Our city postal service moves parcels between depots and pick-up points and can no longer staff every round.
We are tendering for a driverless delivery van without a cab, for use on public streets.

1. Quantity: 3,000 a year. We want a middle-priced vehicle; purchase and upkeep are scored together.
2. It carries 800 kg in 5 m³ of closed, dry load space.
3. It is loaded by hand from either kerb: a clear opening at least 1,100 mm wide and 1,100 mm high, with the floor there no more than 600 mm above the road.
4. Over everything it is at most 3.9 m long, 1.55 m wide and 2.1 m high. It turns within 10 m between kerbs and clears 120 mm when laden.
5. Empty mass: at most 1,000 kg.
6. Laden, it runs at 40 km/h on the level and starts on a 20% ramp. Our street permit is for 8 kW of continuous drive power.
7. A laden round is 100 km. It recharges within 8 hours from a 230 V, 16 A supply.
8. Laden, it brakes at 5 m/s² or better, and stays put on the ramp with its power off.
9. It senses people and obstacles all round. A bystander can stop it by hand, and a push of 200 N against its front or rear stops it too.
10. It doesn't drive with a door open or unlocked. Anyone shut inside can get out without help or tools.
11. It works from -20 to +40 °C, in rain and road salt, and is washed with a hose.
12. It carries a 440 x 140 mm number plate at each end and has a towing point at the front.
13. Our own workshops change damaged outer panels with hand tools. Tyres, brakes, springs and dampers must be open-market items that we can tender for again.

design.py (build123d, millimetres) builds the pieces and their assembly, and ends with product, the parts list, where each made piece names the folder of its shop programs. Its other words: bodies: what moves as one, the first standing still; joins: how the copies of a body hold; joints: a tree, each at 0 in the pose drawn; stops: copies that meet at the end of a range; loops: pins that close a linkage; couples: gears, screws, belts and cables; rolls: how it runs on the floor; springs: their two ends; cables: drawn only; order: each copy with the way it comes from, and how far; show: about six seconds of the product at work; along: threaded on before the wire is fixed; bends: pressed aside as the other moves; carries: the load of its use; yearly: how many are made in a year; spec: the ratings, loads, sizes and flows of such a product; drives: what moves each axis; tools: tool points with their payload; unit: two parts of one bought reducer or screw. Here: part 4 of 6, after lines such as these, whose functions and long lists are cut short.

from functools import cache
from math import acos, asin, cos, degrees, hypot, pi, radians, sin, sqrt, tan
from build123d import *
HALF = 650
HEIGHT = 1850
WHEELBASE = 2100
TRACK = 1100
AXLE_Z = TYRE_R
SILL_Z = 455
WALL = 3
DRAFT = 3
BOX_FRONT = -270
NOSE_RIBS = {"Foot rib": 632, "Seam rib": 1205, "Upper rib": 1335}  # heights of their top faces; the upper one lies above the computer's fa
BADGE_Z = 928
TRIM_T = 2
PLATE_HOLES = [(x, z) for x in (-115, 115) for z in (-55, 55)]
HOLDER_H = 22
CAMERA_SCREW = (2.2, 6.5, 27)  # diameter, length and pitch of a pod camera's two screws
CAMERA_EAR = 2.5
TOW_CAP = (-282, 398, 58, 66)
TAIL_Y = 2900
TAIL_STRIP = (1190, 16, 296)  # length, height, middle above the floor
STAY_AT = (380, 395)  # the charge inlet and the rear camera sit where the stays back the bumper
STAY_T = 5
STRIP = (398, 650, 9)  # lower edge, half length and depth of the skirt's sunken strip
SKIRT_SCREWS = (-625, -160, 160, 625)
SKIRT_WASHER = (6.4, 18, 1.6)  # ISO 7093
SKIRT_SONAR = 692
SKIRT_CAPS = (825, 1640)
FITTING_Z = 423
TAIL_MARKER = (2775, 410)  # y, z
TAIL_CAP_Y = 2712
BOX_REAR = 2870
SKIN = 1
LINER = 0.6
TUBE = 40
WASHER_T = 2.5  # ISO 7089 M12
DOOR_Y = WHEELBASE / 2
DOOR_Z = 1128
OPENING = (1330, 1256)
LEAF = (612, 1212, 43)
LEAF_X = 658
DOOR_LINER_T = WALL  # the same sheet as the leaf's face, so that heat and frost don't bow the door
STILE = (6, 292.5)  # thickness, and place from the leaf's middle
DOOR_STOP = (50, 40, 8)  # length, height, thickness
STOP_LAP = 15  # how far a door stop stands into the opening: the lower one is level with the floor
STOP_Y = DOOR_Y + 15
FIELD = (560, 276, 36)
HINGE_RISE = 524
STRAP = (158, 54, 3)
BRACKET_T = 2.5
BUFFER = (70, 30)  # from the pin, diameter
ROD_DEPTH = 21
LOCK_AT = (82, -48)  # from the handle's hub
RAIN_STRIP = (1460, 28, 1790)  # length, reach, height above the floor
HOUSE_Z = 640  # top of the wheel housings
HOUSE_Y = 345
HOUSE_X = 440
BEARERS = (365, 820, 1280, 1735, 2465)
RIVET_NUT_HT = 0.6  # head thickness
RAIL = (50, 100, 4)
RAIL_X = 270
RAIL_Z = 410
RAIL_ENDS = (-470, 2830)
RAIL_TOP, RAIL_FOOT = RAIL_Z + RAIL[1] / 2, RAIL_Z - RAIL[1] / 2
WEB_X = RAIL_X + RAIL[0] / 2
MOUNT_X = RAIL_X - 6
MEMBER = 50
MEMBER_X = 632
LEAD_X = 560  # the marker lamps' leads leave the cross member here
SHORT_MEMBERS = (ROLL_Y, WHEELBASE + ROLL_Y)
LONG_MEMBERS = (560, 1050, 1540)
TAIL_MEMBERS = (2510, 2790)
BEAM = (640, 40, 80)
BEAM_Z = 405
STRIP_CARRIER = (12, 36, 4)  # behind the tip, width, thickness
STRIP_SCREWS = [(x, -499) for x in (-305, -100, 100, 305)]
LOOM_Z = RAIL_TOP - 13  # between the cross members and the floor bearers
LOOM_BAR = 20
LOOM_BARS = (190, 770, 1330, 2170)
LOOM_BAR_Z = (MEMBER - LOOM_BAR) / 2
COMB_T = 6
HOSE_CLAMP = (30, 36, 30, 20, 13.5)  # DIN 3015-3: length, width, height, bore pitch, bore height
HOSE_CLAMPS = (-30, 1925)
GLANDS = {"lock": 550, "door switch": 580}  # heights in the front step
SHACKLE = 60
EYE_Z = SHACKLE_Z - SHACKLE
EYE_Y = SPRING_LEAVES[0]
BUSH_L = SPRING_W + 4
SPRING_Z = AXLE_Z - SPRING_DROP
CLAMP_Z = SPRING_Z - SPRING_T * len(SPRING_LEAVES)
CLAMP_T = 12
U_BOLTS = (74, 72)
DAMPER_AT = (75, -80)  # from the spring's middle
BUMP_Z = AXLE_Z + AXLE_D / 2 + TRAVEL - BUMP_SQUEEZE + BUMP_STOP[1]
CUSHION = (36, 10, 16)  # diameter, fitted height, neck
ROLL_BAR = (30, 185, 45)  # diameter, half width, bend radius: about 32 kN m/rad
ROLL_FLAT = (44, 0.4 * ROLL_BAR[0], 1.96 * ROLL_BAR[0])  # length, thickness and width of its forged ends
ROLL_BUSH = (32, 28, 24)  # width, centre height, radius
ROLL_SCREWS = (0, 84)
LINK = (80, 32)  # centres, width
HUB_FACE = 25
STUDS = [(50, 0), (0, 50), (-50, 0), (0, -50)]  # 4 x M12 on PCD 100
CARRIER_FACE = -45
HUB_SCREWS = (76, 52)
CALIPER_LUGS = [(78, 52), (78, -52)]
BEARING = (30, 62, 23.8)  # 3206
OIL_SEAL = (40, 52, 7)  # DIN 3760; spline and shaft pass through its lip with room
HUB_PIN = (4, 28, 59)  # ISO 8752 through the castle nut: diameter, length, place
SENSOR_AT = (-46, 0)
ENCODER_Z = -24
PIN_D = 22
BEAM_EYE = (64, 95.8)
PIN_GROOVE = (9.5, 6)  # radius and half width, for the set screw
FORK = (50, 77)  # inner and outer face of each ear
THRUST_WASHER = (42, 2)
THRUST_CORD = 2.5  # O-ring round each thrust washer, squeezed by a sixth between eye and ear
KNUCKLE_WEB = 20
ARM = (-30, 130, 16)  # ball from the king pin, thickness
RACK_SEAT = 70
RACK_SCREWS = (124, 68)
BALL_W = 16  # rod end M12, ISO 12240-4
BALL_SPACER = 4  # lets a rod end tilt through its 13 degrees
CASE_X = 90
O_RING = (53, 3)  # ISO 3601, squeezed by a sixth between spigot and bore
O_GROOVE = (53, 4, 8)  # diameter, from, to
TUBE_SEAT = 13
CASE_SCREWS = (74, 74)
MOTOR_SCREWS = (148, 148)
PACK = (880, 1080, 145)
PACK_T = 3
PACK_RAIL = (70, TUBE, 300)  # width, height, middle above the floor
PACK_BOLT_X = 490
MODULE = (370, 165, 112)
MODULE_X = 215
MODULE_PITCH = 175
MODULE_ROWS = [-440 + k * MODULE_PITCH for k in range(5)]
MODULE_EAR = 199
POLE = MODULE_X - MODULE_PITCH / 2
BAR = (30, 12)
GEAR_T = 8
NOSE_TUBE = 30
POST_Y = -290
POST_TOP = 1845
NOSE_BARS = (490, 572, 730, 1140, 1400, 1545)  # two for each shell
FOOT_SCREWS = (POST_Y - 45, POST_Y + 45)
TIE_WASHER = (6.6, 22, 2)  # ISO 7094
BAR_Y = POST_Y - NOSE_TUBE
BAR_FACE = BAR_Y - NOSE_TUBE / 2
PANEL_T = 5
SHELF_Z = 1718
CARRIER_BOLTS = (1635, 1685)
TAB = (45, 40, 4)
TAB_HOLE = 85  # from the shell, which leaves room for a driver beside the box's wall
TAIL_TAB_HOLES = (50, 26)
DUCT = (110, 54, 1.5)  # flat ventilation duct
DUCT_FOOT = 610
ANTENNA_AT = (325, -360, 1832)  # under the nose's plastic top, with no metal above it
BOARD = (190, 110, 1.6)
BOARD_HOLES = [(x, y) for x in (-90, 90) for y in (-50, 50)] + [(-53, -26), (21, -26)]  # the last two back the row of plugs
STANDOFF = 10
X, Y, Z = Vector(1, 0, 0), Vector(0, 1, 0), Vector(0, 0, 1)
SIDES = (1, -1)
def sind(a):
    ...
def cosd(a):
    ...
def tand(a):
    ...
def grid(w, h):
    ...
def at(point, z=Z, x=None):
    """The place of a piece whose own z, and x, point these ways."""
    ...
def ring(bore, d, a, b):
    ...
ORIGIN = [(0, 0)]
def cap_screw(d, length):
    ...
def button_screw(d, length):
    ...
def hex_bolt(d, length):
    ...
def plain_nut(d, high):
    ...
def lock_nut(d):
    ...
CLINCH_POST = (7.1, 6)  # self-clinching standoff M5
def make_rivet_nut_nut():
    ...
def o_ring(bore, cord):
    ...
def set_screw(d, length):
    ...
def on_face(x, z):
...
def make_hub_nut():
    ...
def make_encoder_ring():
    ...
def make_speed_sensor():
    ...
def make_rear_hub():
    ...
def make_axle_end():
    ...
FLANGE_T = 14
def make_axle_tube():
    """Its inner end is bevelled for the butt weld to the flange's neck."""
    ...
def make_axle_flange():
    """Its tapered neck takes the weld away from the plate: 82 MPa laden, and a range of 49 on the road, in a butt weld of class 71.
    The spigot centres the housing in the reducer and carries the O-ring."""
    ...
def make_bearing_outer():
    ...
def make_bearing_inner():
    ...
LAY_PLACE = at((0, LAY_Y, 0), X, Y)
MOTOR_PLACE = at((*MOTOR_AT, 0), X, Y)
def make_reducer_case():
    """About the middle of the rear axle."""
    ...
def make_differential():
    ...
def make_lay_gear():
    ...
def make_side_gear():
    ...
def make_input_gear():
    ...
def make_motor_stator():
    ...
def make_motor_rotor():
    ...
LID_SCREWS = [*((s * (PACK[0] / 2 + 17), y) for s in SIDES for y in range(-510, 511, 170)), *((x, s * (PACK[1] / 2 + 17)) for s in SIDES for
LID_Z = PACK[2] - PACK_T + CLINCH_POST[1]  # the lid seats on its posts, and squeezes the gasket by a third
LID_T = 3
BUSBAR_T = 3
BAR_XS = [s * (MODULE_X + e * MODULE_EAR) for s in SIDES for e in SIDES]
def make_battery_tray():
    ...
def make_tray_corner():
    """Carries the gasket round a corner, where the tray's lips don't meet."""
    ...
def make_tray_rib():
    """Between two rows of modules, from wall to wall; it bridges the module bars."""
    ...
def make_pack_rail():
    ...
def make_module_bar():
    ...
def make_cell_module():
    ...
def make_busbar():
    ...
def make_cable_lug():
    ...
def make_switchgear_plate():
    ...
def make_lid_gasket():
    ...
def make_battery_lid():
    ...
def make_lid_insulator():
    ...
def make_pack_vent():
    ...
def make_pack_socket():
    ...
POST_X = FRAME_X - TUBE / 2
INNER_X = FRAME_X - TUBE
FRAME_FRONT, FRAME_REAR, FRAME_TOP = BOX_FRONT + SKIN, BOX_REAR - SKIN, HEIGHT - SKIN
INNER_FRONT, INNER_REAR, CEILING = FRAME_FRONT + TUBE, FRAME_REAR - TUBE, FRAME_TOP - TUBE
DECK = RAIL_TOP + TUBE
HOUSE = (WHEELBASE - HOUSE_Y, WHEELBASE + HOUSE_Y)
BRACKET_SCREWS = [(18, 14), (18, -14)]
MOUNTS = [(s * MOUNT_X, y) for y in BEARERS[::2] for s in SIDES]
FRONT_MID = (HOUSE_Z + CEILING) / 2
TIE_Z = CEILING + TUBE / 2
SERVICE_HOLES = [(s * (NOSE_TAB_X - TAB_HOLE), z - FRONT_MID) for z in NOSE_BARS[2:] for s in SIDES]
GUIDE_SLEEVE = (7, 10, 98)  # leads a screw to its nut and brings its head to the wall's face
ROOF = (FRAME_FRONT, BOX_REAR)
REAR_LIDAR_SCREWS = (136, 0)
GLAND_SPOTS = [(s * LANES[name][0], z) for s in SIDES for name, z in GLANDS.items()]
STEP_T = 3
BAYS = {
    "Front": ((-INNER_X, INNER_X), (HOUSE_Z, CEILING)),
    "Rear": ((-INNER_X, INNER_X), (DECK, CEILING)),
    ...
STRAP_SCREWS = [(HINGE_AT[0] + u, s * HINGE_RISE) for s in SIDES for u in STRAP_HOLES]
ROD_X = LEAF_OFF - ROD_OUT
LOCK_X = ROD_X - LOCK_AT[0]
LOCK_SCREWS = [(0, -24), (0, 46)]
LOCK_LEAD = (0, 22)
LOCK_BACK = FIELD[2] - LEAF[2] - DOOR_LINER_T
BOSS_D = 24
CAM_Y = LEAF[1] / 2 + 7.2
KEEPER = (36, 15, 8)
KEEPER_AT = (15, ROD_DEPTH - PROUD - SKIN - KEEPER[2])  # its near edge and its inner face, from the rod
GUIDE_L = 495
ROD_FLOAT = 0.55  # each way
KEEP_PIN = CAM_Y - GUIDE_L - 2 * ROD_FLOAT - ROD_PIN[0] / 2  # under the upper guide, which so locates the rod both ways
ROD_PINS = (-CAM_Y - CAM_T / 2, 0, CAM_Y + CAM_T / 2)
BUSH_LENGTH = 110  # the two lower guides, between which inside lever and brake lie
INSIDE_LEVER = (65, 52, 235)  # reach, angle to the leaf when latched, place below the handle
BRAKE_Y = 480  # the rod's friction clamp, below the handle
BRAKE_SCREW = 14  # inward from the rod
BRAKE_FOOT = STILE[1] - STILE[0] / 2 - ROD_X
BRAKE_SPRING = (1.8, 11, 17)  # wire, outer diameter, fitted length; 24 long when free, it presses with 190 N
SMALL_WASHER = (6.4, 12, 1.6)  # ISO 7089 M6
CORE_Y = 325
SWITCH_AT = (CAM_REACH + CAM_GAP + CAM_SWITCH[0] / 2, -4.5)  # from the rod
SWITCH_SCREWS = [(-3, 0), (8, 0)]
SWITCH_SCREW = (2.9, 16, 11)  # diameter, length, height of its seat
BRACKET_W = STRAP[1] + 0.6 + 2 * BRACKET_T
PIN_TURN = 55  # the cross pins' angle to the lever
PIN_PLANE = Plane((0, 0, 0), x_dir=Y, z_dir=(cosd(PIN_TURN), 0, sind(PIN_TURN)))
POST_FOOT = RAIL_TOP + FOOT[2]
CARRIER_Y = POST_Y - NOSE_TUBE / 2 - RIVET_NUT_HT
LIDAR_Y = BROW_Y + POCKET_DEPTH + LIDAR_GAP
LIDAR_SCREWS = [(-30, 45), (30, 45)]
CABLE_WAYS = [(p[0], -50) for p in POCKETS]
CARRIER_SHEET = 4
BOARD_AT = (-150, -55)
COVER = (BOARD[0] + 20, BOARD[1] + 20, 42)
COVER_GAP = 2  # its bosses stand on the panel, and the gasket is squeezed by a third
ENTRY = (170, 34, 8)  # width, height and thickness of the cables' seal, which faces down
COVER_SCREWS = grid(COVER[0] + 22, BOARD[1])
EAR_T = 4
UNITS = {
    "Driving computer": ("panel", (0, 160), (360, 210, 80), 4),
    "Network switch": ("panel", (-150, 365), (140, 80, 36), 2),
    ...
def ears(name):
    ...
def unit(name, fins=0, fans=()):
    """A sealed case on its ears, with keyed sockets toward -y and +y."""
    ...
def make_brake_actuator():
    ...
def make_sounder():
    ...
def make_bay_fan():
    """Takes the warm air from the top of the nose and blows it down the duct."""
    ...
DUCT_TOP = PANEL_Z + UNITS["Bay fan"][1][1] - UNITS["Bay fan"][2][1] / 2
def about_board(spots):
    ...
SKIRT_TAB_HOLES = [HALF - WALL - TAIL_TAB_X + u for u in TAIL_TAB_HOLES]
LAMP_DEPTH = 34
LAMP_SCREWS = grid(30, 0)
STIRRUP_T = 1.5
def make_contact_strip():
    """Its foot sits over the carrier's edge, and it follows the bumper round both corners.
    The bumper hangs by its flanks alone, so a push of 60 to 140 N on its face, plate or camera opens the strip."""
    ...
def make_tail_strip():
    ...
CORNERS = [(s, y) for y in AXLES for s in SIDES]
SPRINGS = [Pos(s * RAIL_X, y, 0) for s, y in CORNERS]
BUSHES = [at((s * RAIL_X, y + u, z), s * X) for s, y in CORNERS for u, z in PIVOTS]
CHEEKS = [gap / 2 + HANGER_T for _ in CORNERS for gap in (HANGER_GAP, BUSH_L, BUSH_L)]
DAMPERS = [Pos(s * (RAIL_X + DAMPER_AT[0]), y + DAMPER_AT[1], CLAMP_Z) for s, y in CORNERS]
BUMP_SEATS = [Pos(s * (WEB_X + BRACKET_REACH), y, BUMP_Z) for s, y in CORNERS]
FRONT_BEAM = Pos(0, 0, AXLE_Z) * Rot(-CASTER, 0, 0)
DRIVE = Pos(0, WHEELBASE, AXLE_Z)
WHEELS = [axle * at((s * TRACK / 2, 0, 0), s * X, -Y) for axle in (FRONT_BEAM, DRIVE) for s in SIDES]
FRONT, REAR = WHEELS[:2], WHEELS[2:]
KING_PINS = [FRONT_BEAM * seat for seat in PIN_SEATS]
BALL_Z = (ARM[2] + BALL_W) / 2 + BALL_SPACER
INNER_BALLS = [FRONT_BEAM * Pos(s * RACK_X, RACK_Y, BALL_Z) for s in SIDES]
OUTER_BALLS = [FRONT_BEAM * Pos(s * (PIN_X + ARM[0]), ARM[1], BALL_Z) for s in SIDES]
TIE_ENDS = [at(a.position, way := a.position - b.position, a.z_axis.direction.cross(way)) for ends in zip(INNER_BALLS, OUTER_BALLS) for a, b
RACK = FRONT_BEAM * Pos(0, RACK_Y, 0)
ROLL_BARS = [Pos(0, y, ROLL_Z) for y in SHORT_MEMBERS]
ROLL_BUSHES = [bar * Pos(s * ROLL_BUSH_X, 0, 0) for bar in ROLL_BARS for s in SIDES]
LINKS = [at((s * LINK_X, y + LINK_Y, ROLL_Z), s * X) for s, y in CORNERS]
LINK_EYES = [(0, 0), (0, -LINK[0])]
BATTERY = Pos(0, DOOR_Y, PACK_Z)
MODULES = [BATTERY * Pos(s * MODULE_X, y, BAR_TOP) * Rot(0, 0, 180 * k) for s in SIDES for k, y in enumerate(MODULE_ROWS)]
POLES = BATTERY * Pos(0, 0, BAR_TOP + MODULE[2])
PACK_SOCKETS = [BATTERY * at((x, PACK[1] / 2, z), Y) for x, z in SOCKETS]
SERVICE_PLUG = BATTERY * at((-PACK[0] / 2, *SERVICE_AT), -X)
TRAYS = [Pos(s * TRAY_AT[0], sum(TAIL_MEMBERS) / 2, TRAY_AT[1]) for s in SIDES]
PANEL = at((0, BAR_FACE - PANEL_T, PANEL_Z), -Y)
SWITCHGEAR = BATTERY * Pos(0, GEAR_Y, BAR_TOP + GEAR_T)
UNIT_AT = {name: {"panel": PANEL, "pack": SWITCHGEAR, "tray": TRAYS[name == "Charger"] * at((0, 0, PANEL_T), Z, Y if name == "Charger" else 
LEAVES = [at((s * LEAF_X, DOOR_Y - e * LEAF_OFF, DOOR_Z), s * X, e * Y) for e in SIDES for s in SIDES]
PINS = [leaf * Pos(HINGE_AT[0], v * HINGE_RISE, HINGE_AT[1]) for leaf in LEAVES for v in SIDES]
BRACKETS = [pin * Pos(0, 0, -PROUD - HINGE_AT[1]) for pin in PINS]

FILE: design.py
RODS = [leaf * Pos(ROD_X, 0, -ROD_DEPTH) for leaf in LEAVES[:2]]
LOCKS = [leaf * Pos(LOCK_X, s * LOCK_AT[1], -FIELD[2]) * Rot(0, 0, 90 - 90 * s) for leaf, s in zip(LEAVES, SIDES)]
INSIDE_LEVERS = [rod * Pos(0, -s * INSIDE_LEVER[2], 0) for rod, s in zip(RODS, SIDES)]
ROD_BRAKES = [rod * Pos(0, -s * BRAKE_Y, 0) for rod, s in zip(RODS, SIDES)]
BRAKE_SEATS = [p * at((-BOSS_D / 2, 0, -BRAKE_SCREW), -X) for p in ROD_BRAKES]
CAM_SWITCHES = [rod * at((SWITCH_AT[0], s * OPENING[1] / 2, SWITCH_AT[1]), -s * Y, X) for rod, s in zip(RODS, SIDES)]
SKIRT_X = HALF - STRIP[2]
SKIRT_FIXINGS = [at((s * SKIRT_X, DOOR_Y + y, FITTING_Z), s * X) for s in SIDES for y in SKIRT_SCREWS] + STAY_FIXINGS
SHELL_TABS = [at((s * NOSE_TAB_X, BAR_FACE, z), s * Z, s * X) for z in NOSE_BARS for s in SIDES]
TAIL_TABS = [at((s * TAIL_TAB_X, TAIL_MEMBERS[1] + MEMBER / 2, RAIL_Z), -s * Z, s * X) for s in SIDES]
SKIRT_TABS = [at((s * (HALF - WALL), TAIL_MEMBERS[0] + MEMBER / 2, RAIL_Z), -s * Z, s * X) for s in SIDES]
NOSE_FIXINGS = [p * at((-TAB_HOLE, 0, 0), Y) for p in SHELL_TABS]
TAIL_FIXINGS = [p * at((-u, 0, 0), Y) for tabs, screws in ((TAIL_TABS, TAIL_TAB_HOLES), (SKIRT_TABS, SKIRT_TAB_HOLES)) for p in tabs for u in screws]
CAMERAS = [CHIN_CAMERA, *(pod * POD_LENS for pod in FRONT_PODS), SIDE_PODS[0] * SIDE_POD_LENS, SIDE_PODS[1] * RIGHT_POD_LENS, PLATE_POD * PLATE_POD_LENS, REAR_CAMERA]
LIDARS = [Pos(p[0], LIDAR_Y, SHELF_Z) for p in POCKETS]
LIDAR_FACES = [at((p[0], LIDAR_Y, p[1]), -Y) for p in POCKETS]
LAMPS = HEADLAMPS + TAIL_LAMPS
PLATES = [FRONT_PLATE, REAR_PLATE]
FRONT_STRIP = Pos(0, 0, BEAM_Z - BEAM[2] / 2 - RIVET_NUT_HT - STRIP_CARRIER[2])
REAR_LIDAR = at((0, BOX_REAR, DECK - TUBE / 2), Y)
ANTENNAS = [at((s * ANTENNA_AT[0], *ANTENNA_AT[1:]), Z, s * X) for s in SIDES]
FLIP = Rot(180, 0, 0)
PACK_MOUNTS = [at((s * PACK_BOLT_X, y, PACK_RAIL[2] - TUBE / 2), -Z) for y in LONG_MEMBERS for s in SIDES]
CLAMPS = [Pos(s * MOUNT_X, y, RAIL_TOP) for y in HOSE_CLAMPS for s in SIDES]
TIES = [at((s * MOUNT_X, BOX_FRONT, TIE_Z), -Y) for s in SIDES]
TIE_GAP = BOX_FRONT - POST_Y - NOSE_TUBE / 2
FEET = [Pos(s * MOUNT_X, y, RAIL_TOP - RAIL[2]) * FLIP for s in SIDES for y in FOOT_SCREWS]
CARRIER_NUTS = [at((s * MOUNT_X, POST_Y - NOSE_TUBE / 2, z), -Y) for s in SIDES for z in CARRIER_BOLTS]
GLAND_PLACES = [at((x, HOUSE_Y - STEP_T, z), -Y) for x, z in GLAND_SPOTS]
# mains earth, converter, auxiliary battery, fuse box: each terminal points down
EARTHS = [*(at((x, TAIL_MEMBERS[1] - MEMBER / 2, RAIL_Z), -Y, -Z) for x in (-200, -150)), *(PANEL * Pos(*p) * Rot(0, 0, -90) for p in ((-85, -180), (160, 35)))]
DROP_Y = BAR_FACE - 12
SWITCH_Y = DOOR_Y + 200  # over the rear leaf
POST_LEADS = {"lock": HOUSE_Y + 30, "door switch": HOUSE_Y + 10}  # up the front door post
LOCK_CLIP_Z = 720
LEAF_LEAD = 462  # from the lock toward the hinges


def on(places, z=0, spots=ORIGIN):
    """Places on top of others, facing as they do."""
    return [p * Pos(x, y, z) for p in places for x, y in spots]


def under(places, z=0, spots=ORIGIN):
    return [p * FLIP for p in on(places, z, spots)]


def bay_places(bay):
    """The middle of a bay's inner face, z outward."""
    u, v = ((a + b) / 2 for a, b in BAYS[bay])
    if "side" in bay:
        return [at((s * INNER_X, u, v), s * X) for s in SIDES]
    return [Pos(u, v, CEILING) if "roof" in bay else at((u, INNER_FRONT, v), -Y) if bay == "Front" else at((u, INNER_REAR, v), Y)]


AT = {
    "Rail": [at((s * RAIL_X, 0, RAIL_Z), s * Z, s * X) for s in SIDES],
    "Rail gusset": [at((s * (WEB_X - RAIL[2]), y, RAIL_Z), Y, -s * X) for y in GUSSETS for s in SIDES],
    "Loom bar": [at((0, y, RAIL_Z + LOOM_BAR_Z), X) for y in LOOM_BARS],
    "Short member": [at((0, y, RAIL_Z), X) for y in SHORT_MEMBERS],
    "Long member": [at((0, y, RAIL_Z), X) for y in LONG_MEMBERS],
    "Tail member": [at((0, y, RAIL_Z), X) for y in TAIL_MEMBERS],
    "Bumper beam": [at((0, y - s * BEAM[1] / 2, BEAM_Z), X) for s, y in zip(SIDES, RAIL_ENDS)],
    "Tow socket": [at((TOW_CAP[0], RAIL_ENDS[0], TOW_CAP[1]), -Y)],
    "Strip carrier": [FRONT_STRIP],
    "Strip nut": under([Pos()], BEAM_Z - BEAM[2] / 2, STRIP_SCREWS),
    "Strip washer": under([FRONT_STRIP], 0, STRIP_SCREWS),
    "Strip screw": under([FRONT_STRIP], -SMALL_WASHER[2], STRIP_SCREWS),
    "Bumper stay": [at((0, 0, STAY_AT[1]), s * Z, s * X) for s in SIDES],
    "Spring hanger": [p * Rot(0, 0, a) for p in under(SPRINGS, RAIL_FOOT, [(0, -EYE_Y)]) for a in (0, 180)],
    "Hanger web": [p * at((0, e * HANGER_WEB_Y - EYE_Y, RAIL_FOOT - HANGER_T), e * Y) for p in SPRINGS for e in SIDES],
    "Roll pad": on(ROLL_BUSHES, ROLL_BUSH[1]),
    "Shackle sleeve": BUSHES[2::3],
    "Damper bracket": [at((s * WEB_X, y + DAMPER_AT[1], BRACKET_TOP), -Z, s * Y) for s, y in CORNERS],
    "Bump bracket": [at((s * WEB_X, y, BUMP_Z), Z, -s * Y) for s, y in CORNERS],
    "Pack boss": [Pos(s * PACK_BOLT_X, y, RAIL_Z - MEMBER / 2 - BOSS[1]) for y in LONG_MEMBERS for s in SIDES],
    "Box pin": [Pos(s * MOUNT_X, y, RAIL_TOP) for s, y in zip(SIDES, BEARERS[1::2])],
    "Skirt rail": [at((s * MEMBER_X, DOOR_Y, FITTING_Z), s * X) for s in SIDES],
    "Skirt stay": [at((s * (HALF - WALL - 1), y - MEMBER / 2 - 2, RAIL_Z), -s * Y) * Pos(0, 0, -2) for y in (*LONG_MEMBERS, TAIL_MEMBERS[0]) for s in SIDES],
    "Electrics tray": TRAYS,
    "Loom comb": [*(at((0, y + size / 2 + COMB_T, LOOM_Z), -Y) for ys, size in ((SHORT_MEMBERS + LONG_MEMBERS + TAIL_MEMBERS[:1], MEMBER), (LOOM_BARS, LOOM_BAR)) for y in ys), at((0, DROP_Y, NOSE_BARS[0] + NOSE_TUBE / 2 + COMB_T), -Z)],
    "Board comb": [at((0, DROP_Y, NOSE_BARS[2] + NOSE_TUBE / 2 + COMB_T), -Z)],
    "Hose clamp": CLAMPS,
    "Hose clamp bolt": on(CLAMPS, HOSE_CLAMP[2]),
    "Hose clamp nut": under(CLAMPS, -RAIL[2]),
    "Earth stud": EARTHS,
    "Ring terminal": on(EARTHS, 1),
    "Earth nut": on(EARTHS, 3),
    "Contact strip": [FRONT_STRIP],
    "Tail strip": [at((0, TAIL_Y, TAIL_STRIP[2]), X, Y)],
    "Spring middle": on(SPRINGS, SPRING_Z),
    "Spring arm": [p * Rot(0, 0, a) for p in on(SPRINGS, SPRING_Z) for a in (180, 0)],
    "Spring bush": BUSHES,
    "Shackle plate": [p * at((e * BUSH_L / 2, EYE_Y, EYE_Z + SHACKLE / 2), e * X, Z) for p in SPRINGS for e in SIDES],
    "Spring bolt": [p * Pos(0, 0, z) for p, z in zip(BUSHES, CHEEKS)],
    "Spring nut": [p * Pos(0, 0, -z) * FLIP for p, z in zip(BUSHES, CHEEKS)],
    "Axle seat": on(SPRINGS, SPRING_Z),
    "Clamp plate": [at((s * RAIL_X, y, CLAMP_Z - CLAMP_T / 2), s * Z, s * X) for s, y in CORNERS],
    "U bolt": on(SPRINGS, AXLE_Z, grid(U_BOLTS[0], 0)),
    "U bolt nut": under(SPRINGS, CLAMP_Z - CLAMP_T, grid(*U_BOLTS)),
    "Damper tube": DAMPERS,
    "Damper rod": DAMPERS,
    "Bump stop": BUMP_SEATS,
    "Bump nut": on(BUMP_SEATS, BUMP_T),
    "Damper cushion": [p * at((0, 0, z), e * Z) for p in DAMPERS for z, e in ((-CLAMP_T, -1), (0, 1), (DAMPER_TOP, -1), (DAMPER_TOP + HANGER_T, 1))],
    "Damper foot washer": under(DAMPERS, FOOT_SHOULDER),
    "Damper top washer": on(DAMPERS, TOP_SHOULDER),
    "Damper foot nut": under(DAMPERS, FOOT_SHOULDER - CUP_T),
    "Damper top nut": on(DAMPERS, TOP_SHOULDER + CUP_T),
    "Roll bar": ROLL_BARS,
    "Roll bush": ROLL_BUSHES,
    "Roll strap": ROLL_BUSHES,
    "Roll screw": under(ROLL_BUSHES, ROLL_BUSH[1] - HANGER_T, grid(*ROLL_SCREWS)),
    "Roll link": LINKS,
    "Link lug": [at((s * ROLL_BAR[1] - ROLL_FLAT[1] / 2, y, AXLE_Z), X) for s, y in CORNERS],
    "Link bolt": on(LINKS, LINK[1], LINK_EYES),
    "Link nut": under(LINKS, -ROLL_FLAT[1], LINK_EYES),
    "Tyre": WHEELS,
    "Wheel": WHEELS,
    "Hub cap": WHEELS,
    "Wheel nut": on(WHEELS, WHEEL_FACE + NAVE_T, STUDS),
    "Brake disc": WHEELS,
    "Front caliper": FRONT,
    "Rear caliper": REAR,
    "Caliper plate": on(WHEELS, CARRIER_FACE),
    "Caliper screw": under(WHEELS, CARRIER_FACE, CALIPER_LUGS),
    "Hub housing": FRONT,
    "Hub spindle": FRONT,
    "Hub screw": under(FRONT, CARRIER_FACE - KNUCKLE_WEB, grid(*HUB_SCREWS)),
    "Front beam": [FRONT_BEAM],
    "Beam eye": KING_PINS,
    "King pin": KING_PINS,
    "King pin screw": [p * at((0, -PIN_GROOVE[0] - 30, 0), -Y) for p in KING_PINS],
    "King pin nut": [p * at((0, -BEAM_EYE[0] / 2, 0), -Y) for p in KING_PINS],
    "King pin bush": [p * at((0, 0, e * (FORK[0] + 0.5)), e * Z) for p in KING_PINS for e in SIDES],
    "Thrust washer": [p * at((0, 0, e * BEAM_EYE[1] / 2), e * Z) for p in KING_PINS for e in SIDES],
    "Thrust seal": [p * at((0, 0, e * (BEAM_EYE[1] / 2 + FORK[0]) / 2), e * Z) for p in KING_PINS for e in SIDES],
    "King pin cap": [p * at((0, 0, e * FORK[1]), e * Z) for p in KING_PINS for e in SIDES],
    "Knuckle": KING_PINS[:1],
    "Right knuckle": KING_PINS[1:],
    "Rack bracket": [FRONT_BEAM * at((0, RACK_SEAT, 0), -Y)],
    "Steering gear": [RACK],
    "Steering rack": [RACK],
    "Steering gear screw": on([FRONT_BEAM * at((0, RACK_SEAT, 0), Y)], 12, grid(*RACK_SCREWS)),
    "Steering gear nut": on([FRONT_BEAM * at((0, RACK_SEAT, 0), -Y)], RACK_T, grid(*RACK_SCREWS)),
    "Tie rod": under(TIE_ENDS[::2], -TIE_START),
    "Rod end": TIE_ENDS[::2],
    "Rod end ball": INNER_BALLS,
    "Jam nut": on(TIE_ENDS[::2], -TIE_START),
    "Outer rod end": TIE_ENDS[1::2],
    "Outer ball": OUTER_BALLS,
    "Outer jam nut": on(TIE_ENDS[1::2], -TIE_START),
    "Rack spacer": under(INNER_BALLS, -BALL_W / 2),
    "Arm spacer": under(OUTER_BALLS, -BALL_W / 2),

    "Rack screw": on(INNER_BALLS, BALL_W / 2),
    "Arm screw": on(OUTER_BALLS, BALL_W / 2),
    "Arm nut": under(OUTER_BALLS, -BALL_Z - ARM[2] / 2),
    "Reducer case": [DRIVE],
    "Side gear": [DRIVE * at((0, 0, 0), s * X, -Y) for s in SIDES],
    "Differential": [DRIVE * at((0, 0, 0), X, Y)],
    "Lay gear": [DRIVE * LAY_PLACE],
    "Input gear": [DRIVE * MOTOR_PLACE],
    "Motor stator": [DRIVE * MOTOR_PLACE],
    "Motor rotor": [DRIVE * MOTOR_PLACE],
    "Motor screw": on([DRIVE * MOTOR_PLACE], 12, grid(*MOTOR_SCREWS)),
    "Axle tube": on(REAR, TUBE_START),
    "Tube seal": on(REAR, CASE_X - TUBE_SEAT - TRACK / 2 + sum(O_GROOVE[1:]) / 2),
    "Axle flange": on(REAR, CASE_X - TRACK / 2),
    "Axle bolt": on(REAR, CASE_X + FLANGE_T - TRACK / 2, grid(*CASE_SCREWS)),
    "Axle end": REAR,
    "Half shaft": REAR,
    "Oil seal": on(REAR, SEAL_BACK),
    "Seal ring": on(REAR, RING_BACK),
    "Bearing outer": on(REAR, CARRIER_FACE - BEARING[2] / 2),
    "Bearing inner": on(REAR, CARRIER_FACE - BEARING[2] / 2),
    "Retainer screw": on(REAR, PLATE_FACE, grid(*HUB_SCREWS)),
    "Rear hub": REAR,
    "Wheel stud": on(REAR, HUB_FACE, STUDS),
    "Hub washer": on(REAR, HUB_END),
    "Hub nut": on(REAR, HUB_END + 3),
    "Hub pin": [p * at((0, 0, HUB_PIN[2]), Y) for p in REAR],
    "Encoder ring": on(REAR, ENCODER_Z),
    "Speed sensor": under(REAR, CARRIER_FACE - 12, [SENSOR_AT]),
    "Battery tray": [BATTERY],
    "Tray corner": [BATTERY * Pos(i * PACK[0] / 2, j * PACK[1] / 2, PACK[2] - PACK_T) * Rot(0, 0, 90 * k) for k, (i, j) in enumerate(((1, 1), (-1, 1), (-1, -1), (1, -1)))],
    "Tray rib": [BATTERY * at((0, y + (MODULE_PITCH + PACK_T) / 2, 0), -Y) for y in MODULE_ROWS[:-1]],
    "Pack rail": [at((s * (PACK[0] + PACK_RAIL[0]) / 2, DOOR_Y, PACK_RAIL[2]), -s * Y) for s in SIDES],
    "Pack washer": PACK_MOUNTS,
    "Pack bolt": on(PACK_MOUNTS, WASHER_T),
    "Module bar": on([BATTERY], PACK_T + BAR[1] / 2, [(x, 0) for x in BAR_XS]),
    "Cell module": MODULES,
    "Module screw": on(MODULES, GEAR_T, grid(2 * MODULE_EAR, 0)) + on([SWITCHGEAR], 0, [(x, 0) for x in BAR_XS]),
    "Busbar": [POLES * Pos(s * (MODULE_X + (-1) ** k * POLE), y + MODULE_PITCH / 2) * Rot(0, 0, 90) for s in SIDES for k, y in enumerate(MODULE_ROWS[:-1])],
    "Cable lug": [POLES * Pos(s * (MODULE_X + POLE), MODULE_ROWS[-1]) * Rot(0, 0, 90) for s in SIDES] + [POLES * at((s * (MODULE_X - POLE), MODULE_ROWS[0], 0), Z, -s * X) for s in SIDES],
    "Pole screw": on(MODULES, MODULE[2] + BUSBAR_T, grid(2 * POLE, 0)),
    "Switchgear plate": on([SWITCHGEAR], -GEAR_T),
    "Power socket": PACK_SOCKETS[:1],
    "Service plug": [SERVICE_PLUG],
    "Signal socket": PACK_SOCKETS[1:2],
    "Pack vent": PACK_SOCKETS[2:],
    "Socket nut": under([*PACK_SOCKETS, SERVICE_PLUG], -PACK_T) + under([CHARGE_INLET], -WALL - STAY_T),
    "Lid post": on([BATTERY], PACK[2] - PACK_T, LID_SCREWS),
    "Lid gasket": on([BATTERY], PACK[2]),
    "Battery lid": on([BATTERY], LID_Z),
    "Lid insulator": on([BATTERY], LID_Z - SKIN),
    "Lid screw": on([BATTERY], LID_Z + LID_T, LID_SCREWS),
    **{name: [place] for name, place in UNIT_AT.items()},
    **{f"{host.capitalize()} screw": [p for name, place in UNIT_AT.items() if UNITS[name][0] == host for p in on([place], EAR_T, ears(name))] for host in ("panel", "pack", "tray")},
    "Roof rail": [at((s * POST_X, (BOX_FRONT + BOX_REAR) / 2, CEILING + TUBE / 2), Y) for s in SIDES],
    "Front bow": [at((0, INNER_FRONT - TUBE / 2, TIE_Z), X)],
    "Box leg": [Pos(s * MOUNT_X, INNER_FRONT - TUBE / 2, (HOUSE_Z - TUBE + POST_FOOT) / 2) for s in SIDES],
    "Box bow": [at((0, y, z), X) for y, z in (*((y, TIE_Z) for y in (BEARERS[0], BEARERS[3], INNER_REAR + TUBE / 2)), (INNER_FRONT - TUBE / 2, HOUSE_Z - TUBE / 2), (INNER_REAR - TUBE / 2, DECK - TUBE / 2))],
    "Rear bow": [at((0, INNER_REAR + TUBE / 2, DECK - TUBE / 2), X)],
    "Floor bearer": [at((0, y, DECK - TUBE / 2), X) for y in BEARERS],
    "Crush sleeve": [at((s * MOUNT_X, y, RAIL_TOP), -Z) for y in BEARERS for s in SIDES] + under(PACK_MOUNTS, -TUBE),
    "Door sill": [at((s * POST_X, DOOR_Y, DECK - TUBE / 2), Y) for s in SIDES],
    "Tail sill": [at((s * POST_X, (HOUSE[1] + FRAME_REAR) / 2, DECK - TUBE / 2), Y) for s in SIDES],
    "Door header": [at((s * POST_X, DOOR_Y, DECK + OPENING[1] + TUBE / 2), Y) for s in SIDES],
    "Front post": [Pos(s * POST_X, INNER_FRONT - TUBE / 2, (CEILING + HOUSE_Z - TUBE) / 2) for s in SIDES],
    "Rear post": [Pos(s * POST_X, INNER_REAR + TUBE / 2, (CEILING + DECK) / 2) for s in SIDES],
    "Door post": [at((s * POST_X, DOOR_Y - e * (OPENING[0] + TUBE) / 2, (CEILING + DECK) / 2), Z, e * Y) for e in SIDES for s in SIDES],
    "Front step": [Pos(0, 0, HOUSE_Z)],
    "Wheel liner": [at((s * (RAIL_X - 70), (INNER_FRONT + HOUSE_Y) / 2, HOUSE_Z - STEP_T), Z, s * X) for s in SIDES],
    "Wheel housing": [at((s * HOUSE_X, WHEELBASE, HOUSE_Z), Z, s * X) for s in SIDES],
    "Cam keeper": [rod * at((KEEPER_AT[0] + KEEPER[0] / 2, e * (OPENING[1] - KEEPER[1]) / 2, KEEPER_AT[1] + KEEPER[2] / 2), X) for rod in RODS for e in SIDES],
    "Door stop": [at((s * (INNER_X - DOOR_STOP[2] / 2), STOP_Y, DOOR_Z + e * ((OPENING[1] + DOOR_STOP[1]) / 2 - STOP_LAP)), s * Y) for s in SIDES for e in SIDES],
    **{f"{bay} core": on(bay_places(bay), LINER) for bay in BAYS},
    **{f"{bay} liner": bay_places(bay) for bay in BAYS},
    "Side skin": [Pos(s * (HALF - SKIN / 2), 0, 0) for s in SIDES],
    "Roof skin": [Pos(0, sum(ROOF) / 2, FRAME_TOP)],
    "Roof edge": [at((s * (HALF + SKIN), sum(ROOF) / 2, HEIGHT + SKIN), Z, s * X) for s in SIDES],
    "Front skin": [at((0, FRAME_FRONT, FRONT_MID), -Y)],
    "Wall plug": on([at((0, INNER_FRONT, FRONT_MID), Y)], 0, [(-x, z) for x, z in SERVICE_HOLES]),
    "Rear skin": [at((0, FRAME_REAR, (FRAME_TOP + SILL_Z) / 2), Y)],
    "Front floor": [Pos(0, 0, HOUSE_Z)],
    "Mid floor": [Pos(0, 0, DECK)],
    "Rear floor": [Pos(0, 0, DECK)],
    "Rain strip": [at((s * HALF, DOOR_Y, RAIN_STRIP[2]), -s * Y) for s in SIDES],
    "Box washer": on([Pos()], DECK, MOUNTS),
    "Box bolt": on([Pos()], DECK + WASHER_T, MOUNTS),
    "Box nut": under([Pos()], RAIL_TOP - RAIL[2], MOUNTS),
    "Door switch": [at((s * (LEAF_X - 35), SWITCH_Y, DECK + OPENING[1]), -Z, Y) for s in SIDES],
    "Cam switch": CAM_SWITCHES,
    "Switch screw": on(CAM_SWITCHES, SWITCH_SCREW[2], SWITCH_SCREWS),
    "Door magnet": [at((s * (LEAF_X - 35), SWITCH_Y, DOOR_Z + LEAF[1] / 2 + 35 * tand(DRAFT)), (s * sind(DRAFT), 0, cosd(DRAFT)), Y) for s in SIDES],
    "Cable gland": GLAND_PLACES,
    "Gland nut": under(GLAND_PLACES, -STEP_T),
    "Step clip": [at((s * x, HOUSE_Y, z), Y, Z) for s in SIDES for x in (300, 520) for z in GLANDS.values()],
    "Post clip": [*(at((s * INNER_X, POST_LEADS[name], z), -s * X) for s in SIDES for name, zs in (("lock", [LOCK_CLIP_Z]), ("door switch", [820, 1220, 1620])) for z in zs), *(at((s * INNER_X, y, DECK + OPENING[1] + TUBE / 2), -s * X, Z) for s in SIDES for y in (600, 900))],
    "Door clip": [lock * at((-s * u, LOCK_LEAD[1] - v, LOCK_BACK), -Z, way) for lock, s in zip(LOCKS, SIDES) for u, v, way in ((130, 0, Y), (330, 0, Y), (LEAF_LEAD, 50, X))],
    "Left front leaf": LEAVES[:1],
    "Right front leaf": LEAVES[1:2],
    "Rear leaf": LEAVES[2:],
    "Door rail": [leaf * at((0, e * HINGE_RISE, -WALL - TUBE / 2), X, Z) for leaf in LEAVES for e in SIDES],
    "Door stile": on(LEAVES, -WALL - TUBE / 2, grid(2 * STILE[1], 0)),
    "Door core": [leaf * Pos(0, s * CORE_Y, -LEAF[2]) for leaf, s in zip(LEAVES, SIDES)] + on(LEAVES[2:], -LEAF[2], grid(0, 2 * CORE_Y)),
    "Lock core": [leaf * Pos(0, -s * CORE_Y, -LEAF[2]) for leaf, s in zip(LEAVES, SIDES)],
    "Front door liner": on(LEAVES[:1], -LEAF[2] - DOOR_LINER_T) + under(LEAVES[1:2], -LEAF[2]),
    "Rear door liner": on(LEAVES[2:], -LEAF[2] - DOOR_LINER_T),
    "Hinge seal": [leaf * at((-LEAF[0] / 2, 0, 0), Y) for leaf in LEAVES],
    "End seal": [leaf * at((0, e * LEAF[1] / 2, 0), e * X) for leaf in LEAVES for e in SIDES],
    "Middle seal": [leaf * at((LEAF[0] / 2, 0, 0), -Y) for leaf in LEAVES[:2]],
    "Meeting strip": [leaf * at((LEAF[0] / 2, 0, 0), -Y) for leaf in LEAVES[2:]],
    "Hinge strap": PINS,
    "Strap screw": on(LEAVES, STRAP[2], STRAP_SCREWS),
    "Strap nut": on(LEAVES, -WALL, STRAP_SCREWS),
    "Strap spacer": on(LEAVES, RIVET_NUT_HT - WALL, STRAP_SCREWS),
    "Hinge bracket": BRACKETS,
    "Bracket screw": on(BRACKETS, BRACKET_T, BRACKET_SCREWS),
    "Post nut": on(BRACKETS, -SKIN, BRACKET_SCREWS),
    "Skin shim": on(BRACKETS, RIVET_NUT_HT - SKIN, BRACKET_SCREWS) + on([REAR_LIDAR], RIVET_NUT_HT - SKIN, grid(*REAR_LIDAR_SCREWS)) + on(TIES, RIVET_NUT_HT - SKIN),
    "Hinge pin": [Pos(pin.position + Z * BRACKET_W / 2) for pin in PINS],
    "Hinge nut": [at(pin.position - Z * BRACKET_W / 2, -Z) for pin in PINS],
    "Front buffer": on(BRACKETS[:4], BRACKET_T, [(-BUFFER[0], 0)]),
    "Door buffer": on(BRACKETS[4:], BRACKET_T, [(-BUFFER[0], 0)]),
    "Lock rod": [rod * at((0, 0, 0), Y, (-sind(PIN_TURN), 0, cosd(PIN_TURN))) for rod in RODS],
    "Rod guide": [rod * at((0, s * (CAM_Y - ROD_FLOAT), 0), s * Y) for rod, s in zip(RODS, SIDES)],
    "Rod bush": [rod * at((0, -s * (CAM_Y - 3 - up), 0), -s * Y) for rod, s in zip(RODS, SIDES) for up in (0, GUIDE_L - BUSH_LENGTH)],
    "Rod brake": ROD_BRAKES,
    "Drag spring": BRAKE_SEATS,
    "Drag washer": on(BRAKE_SEATS, BRAKE_SPRING[2]),
    "Drag screw": on(BRAKE_SEATS, BRAKE_SPRING[2] + SMALL_WASHER[2]),
    "Drag nut": under(BRAKE_SEATS, -BOSS_D / 2 - BRAKE_FOOT - STILE[0]),
    "Inside lever": INSIDE_LEVERS,
    "Lever pin": [p * Location(PIN_PLANE) for p in INSIDE_LEVERS],
    "Lock cam": on(RODS, 0, grid(0, 2 * ROD_PINS[-1])),
    "Door handle": RODS,
    "Cross pin": [rod * Pos(0, y, 0) * Location(PIN_PLANE) for rod, s in zip(RODS, SIDES) for y in (*ROD_PINS, s * KEEP_PIN)],
    "Lock case": LOCKS,
    "Lock tongue": LOCKS,
    "Lock plate": on(LOCKS, LOCK_BACK + DOOR_LINER_T),
    "Lock screw": under(LOCKS, LOCK_BACK, LOCK_SCREWS),
    "Nose foot": [Pos(s * MOUNT_X, POST_Y, RAIL_TOP) for s in SIDES],
    "Foot washer": FEET,
    "Foot screw": on(FEET, WASHER_T),
    "Nose post": [Pos(s * MOUNT_X, POST_Y, (POST_TOP + POST_FOOT) / 2) for s in SIDES],
    "Nose bar": [at((0, BAR_Y, z), -X) for z in NOSE_BARS],
    "Tie nut": on(TIES, -SKIN),
    "Tie spacer": TIES,
    "Tie washer": on(TIES, TIE_GAP + NOSE_TUBE),
    "Tie screw": on(TIES, TIE_GAP + NOSE_TUBE + TIE_WASHER[2]),
    "Equipment panel": on([PANEL], -PANEL_T),
    "Standoff": on([PANEL], 0, about_board(BOARD_HOLES)),
    "Chassis board": on([PANEL], STANDOFF, [BOARD_AT]),
    "Board screw": on([PANEL], STANDOFF + BOARD[2], about_board(BOARD_HOLES)),
    "Cover gasket": on([PANEL], 0, [BOARD_AT]),
    "Entry seal": [PANEL * Pos(*BOARD_AT) * at((0, POD_WALL + (ENTRY[2] - COVER[1]) / 2, 0), -Y)],
    "Board cover": on([PANEL], COVER_GAP, [BOARD_AT]),
    "Cover screw": on([PANEL], COVER_GAP + WALL, about_board(COVER_SCREWS)),
    "Air duct": [Pos(UNITS["Bay fan"][1][0], BAR_FACE - DUCT[1] / 2, (DUCT_TOP + DUCT_FOOT) / 2)],
    "Left splash shield": [Pos()],
    "Right splash shield": [Pos()],
    "Sensor carrier": [Pos(0, CARRIER_Y, SHELF_Z)],
    "Carrier screw": on(CARRIER_NUTS, RIVET_NUT_HT + CARRIER_SHEET),
    "Carrier nut": CARRIER_NUTS,
    "Front lidar": LIDARS[:1],
    "Side lidar": LIDARS[1:],
    "Front lidar gasket": LIDAR_FACES[:1],
    "Side lidar gasket": LIDAR_FACES[1:],
    "Lidar screw": under(LIDARS, -CARRIER_SHEET, LIDAR_SCREWS),
    "Rear lidar": [REAR_LIDAR],
    "Rear lidar nut": on([REAR_LIDAR], -SKIN, grid(*REAR_LIDAR_SCREWS)),
    "Rear lidar screw": on([REAR_LIDAR], EAR_T, grid(*REAR_LIDAR_SCREWS)),
    "Antenna bracket": [at(p.position - Z * CARRIER_SHEET * (s > 0), s * Z, s * X) for p, s in zip(ANTENNAS, SIDES)],
    "Antenna": ANTENNAS,
    "Carrier grommet": [Pos(x, CARRIER_Y + y, SHELF_Z) for x, y in CABLE_WAYS],
    "Frame grommet": [at((s * LEAD_X, DOOR_Y - MEMBER / 2, RAIL_Z), -Y) for s in SIDES],
    "Door grommet": under(LOCKS, LOCK_BACK, [LOCK_LEAD]),
    "Charge inlet": [CHARGE_INLET],
    "Upper nose": [Pos()],
    "Seam seal": [Pos()],
    "Nose seal": [Pos()],
    "Lower nose": [Pos()],
    **{name: [Pos(0, 0, z)] for name, z in NOSE_RIBS.items()},
    "Front bumper": [Pos()],
    "Rear bumper": [Pos()],
    "Brow bezel": [Pos()],
    "Front pod": FRONT_PODS,
    "Left pod": SIDE_PODS[:1],
    "Right pod": SIDE_PODS[1:],
    "Plate pod": [PLATE_POD],
    "Badge": [on_face(0, BADGE_Z)],
    "Tow cap": [TOW_COVER],
    "Lamp bezel": [on_band(s, 0) * Pos(0, 0, TRIM_T / 2) * Rot(0, 90 - 90 * s, 0) for s in SIDES],
    "Camera": CAMERAS[::6],
    "Camera nut": under(CAMERAS[::6], -WALL),
    "Pod camera": CAMERAS[1:6],
    "Camera screw": on(CAMERAS[1:6], CAMERA_EAR, grid(CAMERA_SCREW[2], 0)),
    "Sonar": [*FRONT_SONARS, *REAR_SONARS, *(at((s * HALF, DOOR_Y + e * SKIRT_SONAR, FITTING_Z), s * X) for s in SIDES for e in SIDES)],
    "Stop switch": [STOP_BUTTON],
    "Stop head": [STOP_BUTTON],
    "Stop nut": under([STOP_BUTTON], -WALL),
    "Key switch": [KEY_SWITCH],
    "Key barrel": [KEY_SWITCH],
    "Key nut": under([KEY_SWITCH], -WALL),
    "Headlamp": HEADLAMPS[:2],
    "Right headlamp": HEADLAMPS[2:],
    "Tail lamp": TAIL_LAMPS,
    "Lamp stirrup": on(LAMPS, -LAMP_DEPTH - STIRRUP_T),
    "Lamp screw": under(LAMPS, -LAMP_DEPTH - STIRRUP_T, LAMP_SCREWS),
    "Plate holder": PLATES,
    "Number plate": on(PLATES, HOLDER_H),
    "Plate screw": on(PLATES, HOLDER_H + SKIN, PLATE_HOLES),
    "Plate nut": under(PLATES, -WALL, PLATE_HOLES),
    "Shell tab": SHELL_TABS,
    "Tail tab": TAIL_TABS,
    "Skirt tab": SKIRT_TABS,
    "Tab nut": under(NOSE_FIXINGS + TAIL_FIXINGS, -TAB[2]),
    "Nose screw": on(NOSE_FIXINGS[:4], 2),
    "Guide sleeve": on(NOSE_FIXINGS[4:], 2),
    "Service screw": on(NOSE_FIXINGS[4:], 2 + GUIDE_SLEEVE[2]),
    "Tail screw": on(TAIL_FIXINGS, 3),
    "Side skirt": [at((0, DOOR_Y, 0), Z, s * X) for s in SIDES],
    "Skirt sleeve": on(SKIRT_FIXINGS, -WALL),
    "Skirt washer": SKIRT_FIXINGS,
    "Skirt screw": on(SKIRT_FIXINGS, SKIRT_WASHER[2]),
    "Left rear skirt": [Pos()],
    "Right rear skirt": [Pos()],
    "Marker lamp": [*(at((s * SKIRT_X, DOOR_Y, FITTING_Z), s * X) for s in SIDES), *TAIL_MARKERS],
    "Reflector": [at((s * SKIRT_X, y, FITTING_Z + 3), s * X) for s in SIDES for y in (486, 562)],
    "Skirt cap": [at((s * SKIRT_X, y, FITTING_Z + 5), s * X) for s in SIDES for y in SKIRT_CAPS],
    "Marker bezel": TAIL_MARKERS,
    "Tail cap": [on_tail_flank(s, TAIL_CAP_Y, TAIL_MARKER[1]) for s in SIDES],
    "Plate lamp": PLATE_LAMPS,
}


def copies(name, piece):
    return [place * piece for place in AT[name]]


if __name__ == "__main__":
    assembly = Compound(children=[
        *copies("Rail", make_rail()),  # Rail
        *copies("Rail gusset", make_rail_gusset()),  # Rail gusset
        *copies("Loom bar", make_loom_bar()),  # Loom bar
        *copies("Short member", make_short_member()),  # Short member
        *copies("Long member", make_long_member()),  # Long member
        *copies("Tail member", make_tail_member()),  # Tail member
        *copies("Bumper beam", make_bumper_beam()),  # Bumper beam
        *copies("Tow socket", make_tow_socket()),  # Tow socket
        *copies("Strip carrier", make_strip_carrier()),  # Strip carrier
        *copies("Strip nut", make_rivet_nut_nut()),  # Strip nut
        *copies("Strip washer", ring(*SMALL_WASHER[:2], 0, SMALL_WASHER[2])),  # Strip washer
        *copies("Strip screw", cap_screw(6, 20)),  # Strip screw
        *copies("Bumper stay", make_bumper_stay()),  # Bumper stay
        *copies("Spring hanger", make_spring_hanger()),  # Spring hanger
        *copies("Hanger web", make_hanger_web()),  # Hanger web
        *copies("Roll pad", make_roll_pad()),  # Roll pad
        *copies("Shackle sleeve", make_shackle_sleeve()),  # Shackle sleeve
        *copies("Damper bracket", make_damper_bracket()),  # Damper bracket
        *copies("Bump bracket", make_bump_bracket()),  # Bump bracket
        *copies("Pack boss", make_pack_boss()),  # Pack boss
        *copies("Box pin", make_box_pin()),  # Box pin
        *copies("Skirt rail", make_skirt_rail()),  # Skirt rail
        *copies("Skirt stay", make_skirt_stay()),  # Skirt stay
        *copies("Electrics tray", make_electrics_tray()),  # Electrics tray
        *copies("Loom comb", make_loom_comb()),  # Loom comb
        *copies("Board comb", make_board_comb()),  # Board comb
        *copies("Hose clamp", make_hose_clamp()),  # Hose clamp
        *copies("Hose clamp bolt", hex_bolt(6, 45)),  # Hose clamp bolt
        *copies("Hose clamp nut", lock_nut(6)),  # Hose clamp nut
        *copies("Earth stud", make_earth_stud()),  # Earth stud
        *copies("Ring terminal", make_ring_terminal()),  # Ring terminal
        *copies("Earth nut", lock_nut(8)),  # Earth nut
        *copies("Contact strip", make_contact_strip()),  # Contact strip
        *copies("Tail strip", make_tail_strip()),  # Tail strip
        *copies("Spring middle", make_spring_middle()),  # Spring middle
        *copies("Spring arm", make_spring_arm()),  # Spring arm
        *copies("Spring bush", make_spring_bush()),  # Spring bush
        *copies("Shackle plate", make_shackle_plate()),  # Shackle plate
        *copies("Spring bolt", hex_bolt(12, 90)),  # Spring bolt
        *copies("Spring nut", lock_nut(12)),  # Spring nut
        *copies("Axle seat", make_axle_seat()),  # Axle seat
        *copies("Clamp plate", make_clamp_plate()),  # Clamp plate
        *copies("U bolt", make_u_bolt()),  # U bolt
        *copies("U bolt nut", plain_nut(12, 13.3)),  # U bolt nut
        *copies("Damper tube", make_damper_tube()),  # Damper tube
        *copies("Damper rod", make_damper_rod()),  # Damper rod

        *copies("Bump stop", make_bump_stop()),  # Bump stop
        *copies("Bump nut", lock_nut(10)),  # Bump nut
        *copies("Damper cushion", make_damper_cushion()),  # Damper cushion
        *copies("Damper foot washer", ring(10.5, CUSHION[0] + 4, 0, CUP_T)),  # Damper foot washer
        *copies("Damper top washer", ring(10.5, CUSHION[0] + 4, 0, CUP_T)),  # Damper top washer
        *copies("Damper foot nut", lock_nut(10)),  # Damper foot nut
        *copies("Damper top nut", lock_nut(10)),  # Damper top nut
        *copies("Roll bar", make_roll_bar()),  # Roll bar
        *copies("Roll bush", make_roll_bush()),  # Roll bush
        *copies("Roll strap", make_roll_strap()),  # Roll strap
        *copies("Roll screw", cap_screw(10, 20)),  # Roll screw
        *copies("Roll link", make_roll_link()),  # Roll link
        *copies("Link lug", make_link_lug()),  # Link lug
        *copies("Link bolt", hex_bolt(12, 65)),  # Link bolt
        *copies("Link nut", lock_nut(12)),  # Link nut
        *copies("Tyre", make_tyre()),  # Tyre
        *copies("Wheel", make_wheel()),  # Wheel
        *copies("Hub cap", make_hub_cap()),  # Hub cap
        *copies("Wheel nut", plain_nut(12, 14)),  # Wheel nut
        *copies("Brake disc", make_brake_disc()),  # Brake disc
        *copies("Front caliper", make_front_caliper()),  # Front caliper
        *copies("Rear caliper", make_rear_caliper()),  # Rear caliper
        *copies("Caliper plate", make_caliper_plate()),  # Caliper plate
        *copies("Caliper screw", cap_screw(10, 25)),  # Caliper screw
        *copies("Hub housing", make_hub_housing()),  # Hub housing
        *copies("Hub spindle", make_hub_spindle()),  # Hub spindle
        *copies("Hub screw", cap_screw(10, 40)),  # Hub screw
        *copies("Front beam", make_front_beam()),  # Front beam
        *copies("Beam eye", make_beam_eye()),  # Beam eye
        *copies("King pin", make_king_pin()),  # King pin
        *copies("King pin screw", set_screw(10, 30)),  # King pin screw
        *copies("King pin nut", plain_nut(10, 5)),  # King pin nut
        *copies("King pin bush", ring(PIN_D, PIN_BUSH_D, 0, 20)),  # King pin bush
        *copies("Thrust washer", ring(PIN_D + 0.3, THRUST_WASHER[0], 0, THRUST_WASHER[1])),  # Thrust washer
        *copies("Thrust seal", o_ring(THRUST_WASHER[0], THRUST_CORD)),  # Thrust seal
        *copies("King pin cap", make_king_pin_cap()),  # King pin cap
        *copies("Knuckle", make_knuckle()),  # Knuckle
        *copies("Right knuckle", make_right_knuckle()),  # Right knuckle
        *copies("Rack bracket", make_rack_bracket()),  # Rack bracket
        *copies("Steering gear", make_steering_gear()),  # Steering gear
        *copies("Steering rack", make_steering_rack()),  # Steering rack
        *copies("Steering gear screw", cap_screw(10, 35)),  # Steering gear screw
        *copies("Steering gear nut", lock_nut(10)),  # Steering gear nut
        *copies("Tie rod", make_tie_rod()),  # Tie rod
        *copies("Rod end", make_rod_end()),  # Rod end
        *copies("Rod end ball", make_rod_end_ball()),  # Rod end ball
        *copies("Jam nut", plain_nut(12, 6)),  # Jam nut
        *copies("Outer rod end", make_rod_end()),  # Outer rod end
        *copies("Outer ball", make_rod_end_ball()),  # Outer ball
        *copies("Outer jam nut", plain_nut(12, 6)),  # Outer jam nut
        *copies("Rack spacer", ring(12.1, 16, 0, BALL_SPACER)),  # Rack spacer
        *copies("Arm spacer", ring(12.1, 16, 0, BALL_SPACER)),  # Arm spacer
        *copies("Rack screw", hex_bolt(12, 40)),  # Rack screw
        *copies("Arm screw", cap_screw(12, 55)),  # Arm screw
        *copies("Arm nut", lock_nut(12)),  # Arm nut
        *copies("Reducer case", make_reducer_case()),  # Reducer case
        *copies("Side gear", make_side_gear()),  # Side gear
        *copies("Differential", make_differential()),  # Differential
        *copies("Lay gear", make_lay_gear()),  # Lay gear
        *copies("Input gear", make_input_gear()),  # Input gear
        *copies("Motor stator", make_motor_stator()),  # Motor stator
        *copies("Motor rotor", make_motor_rotor()),  # Motor rotor
        *copies("Motor screw", cap_screw(10, 30)),  # Motor screw
        *copies("Axle tube", make_axle_tube()),  # Axle tube
        *copies("Tube seal", o_ring(*O_RING[:2])),  # Tube seal
        *copies("Axle flange", make_axle_flange()),  # Axle flange
        *copies("Axle bolt", hex_bolt(12, 35)),  # Axle bolt
        *copies("Axle end", make_axle_end()),  # Axle end
        *copies("Half shaft", make_half_shaft()),  # Half shaft
        *copies("Oil seal", ring(*OIL_SEAL[:2], 0, OIL_SEAL[2])),  # Oil seal
        *copies("Seal ring", make_seal_ring()),  # Seal ring
        *copies("Bearing outer", make_bearing_outer()),  # Bearing outer
        *copies("Bearing inner", make_bearing_inner()),  # Bearing inner
        *copies("Retainer screw", cap_screw(10, 20)),  # Retainer screw
        *copies("Rear hub", make_rear_hub()),  # Rear hub
        *copies("Wheel stud", make_wheel_stud()),  # Wheel stud
        *copies("Hub washer", ring(21, 37, 0, 3)),  # Hub washer
        *copies("Hub nut", make_hub_nut()),  # Hub nut
        *copies("Hub pin", ring(2.6, HUB_PIN[0], -HUB_PIN[1] / 2, HUB_PIN[1] / 2)),  # Hub pin
        *copies("Encoder ring", make_encoder_ring()),  # Encoder ring
        *copies("Speed sensor", make_speed_sensor()),  # Speed sensor
        *copies("Battery tray", make_battery_tray()),  # Battery tray
        *copies("Tray corner", make_tray_corner()),  # Tray corner
        *copies("Tray rib", make_tray_rib()),  # Tray rib
        *copies("Pack rail", make_pack_rail()),  # Pack rail
        *copies("Pack washer", ring(13, 24, 0, WASHER_T)),  # Pack washer
        *copies("Pack bolt", hex_bolt(12, 60)),  # Pack bolt
        *copies("Module bar", make_module_bar()),  # Module bar
        *copies("Cell module", make_cell_module()),  # Cell module
        *copies("Module screw", cap_screw(6, 18)),  # Module screw
        *copies("Busbar", make_busbar()),  # Busbar
        *copies("Cable lug", make_cable_lug()),  # Cable lug
        *copies("Pole screw", cap_screw(6, 12)),  # Pole screw
        *copies("Switchgear plate", make_switchgear_plate()),  # Switchgear plate
        *copies("Power socket", make_pack_socket()),  # Power socket
        *copies("Service plug", make_pack_socket()),  # Service plug
        *copies("Signal socket", make_pack_socket()),  # Signal socket
        *copies("Pack vent", make_pack_vent()),  # Pack vent
        *copies("Socket nut", plain_nut(32, 6)),  # Socket nut
        *copies("Lid post", ring(5, CLINCH_POST[0], 0, CLINCH_POST[1])),  # Lid post
        *copies("Lid gasket", make_lid_gasket()),  # Lid gasket
        *copies("Battery lid", make_battery_lid()),  # Battery lid
        *copies("Lid insulator", make_lid_insulator()),  # Lid insulator
        *copies("Lid screw", button_screw(5, 10)),  # Lid screw
        *copies("Driving computer", unit("Driving computer", fins=22, fans=(-80, 80))),  # Driving computer
        *copies("Network switch", unit("Network switch")),  # Network switch
        *copies("Navigation unit", unit("Navigation unit")),  # Navigation unit
        *copies("Fuse box", unit("Fuse box")),  # Fuse box
        *copies("Brake actuator", make_brake_actuator()),  # Brake actuator
        *copies("Auxiliary battery", unit("Auxiliary battery")),  # Auxiliary battery
        *copies("Parking controller", unit("Parking controller")),  # Parking controller
        *copies("Sounder", make_sounder()),  # Sounder
        *copies("Bay fan", make_bay_fan()),  # Bay fan
        *copies("Main contactor", unit("Main contactor")),  # Main contactor
        *copies("Return contactor", unit("Return contactor")),  # Return contactor
        *copies("Main fuse", unit("Main fuse")),  # Main fuse
        *copies("Precharge unit", unit("Precharge unit")),  # Precharge unit
        *copies("Battery manager", unit("Battery manager")),  # Battery manager
        *copies("Motor controller", unit("Motor controller", fins=12)),  # Motor controller
        *copies("Charger", unit("Charger", fins=12, fans=(0,))),  # Charger
        *copies("Panel screw", cap_screw(5, 10)),  # Panel screw
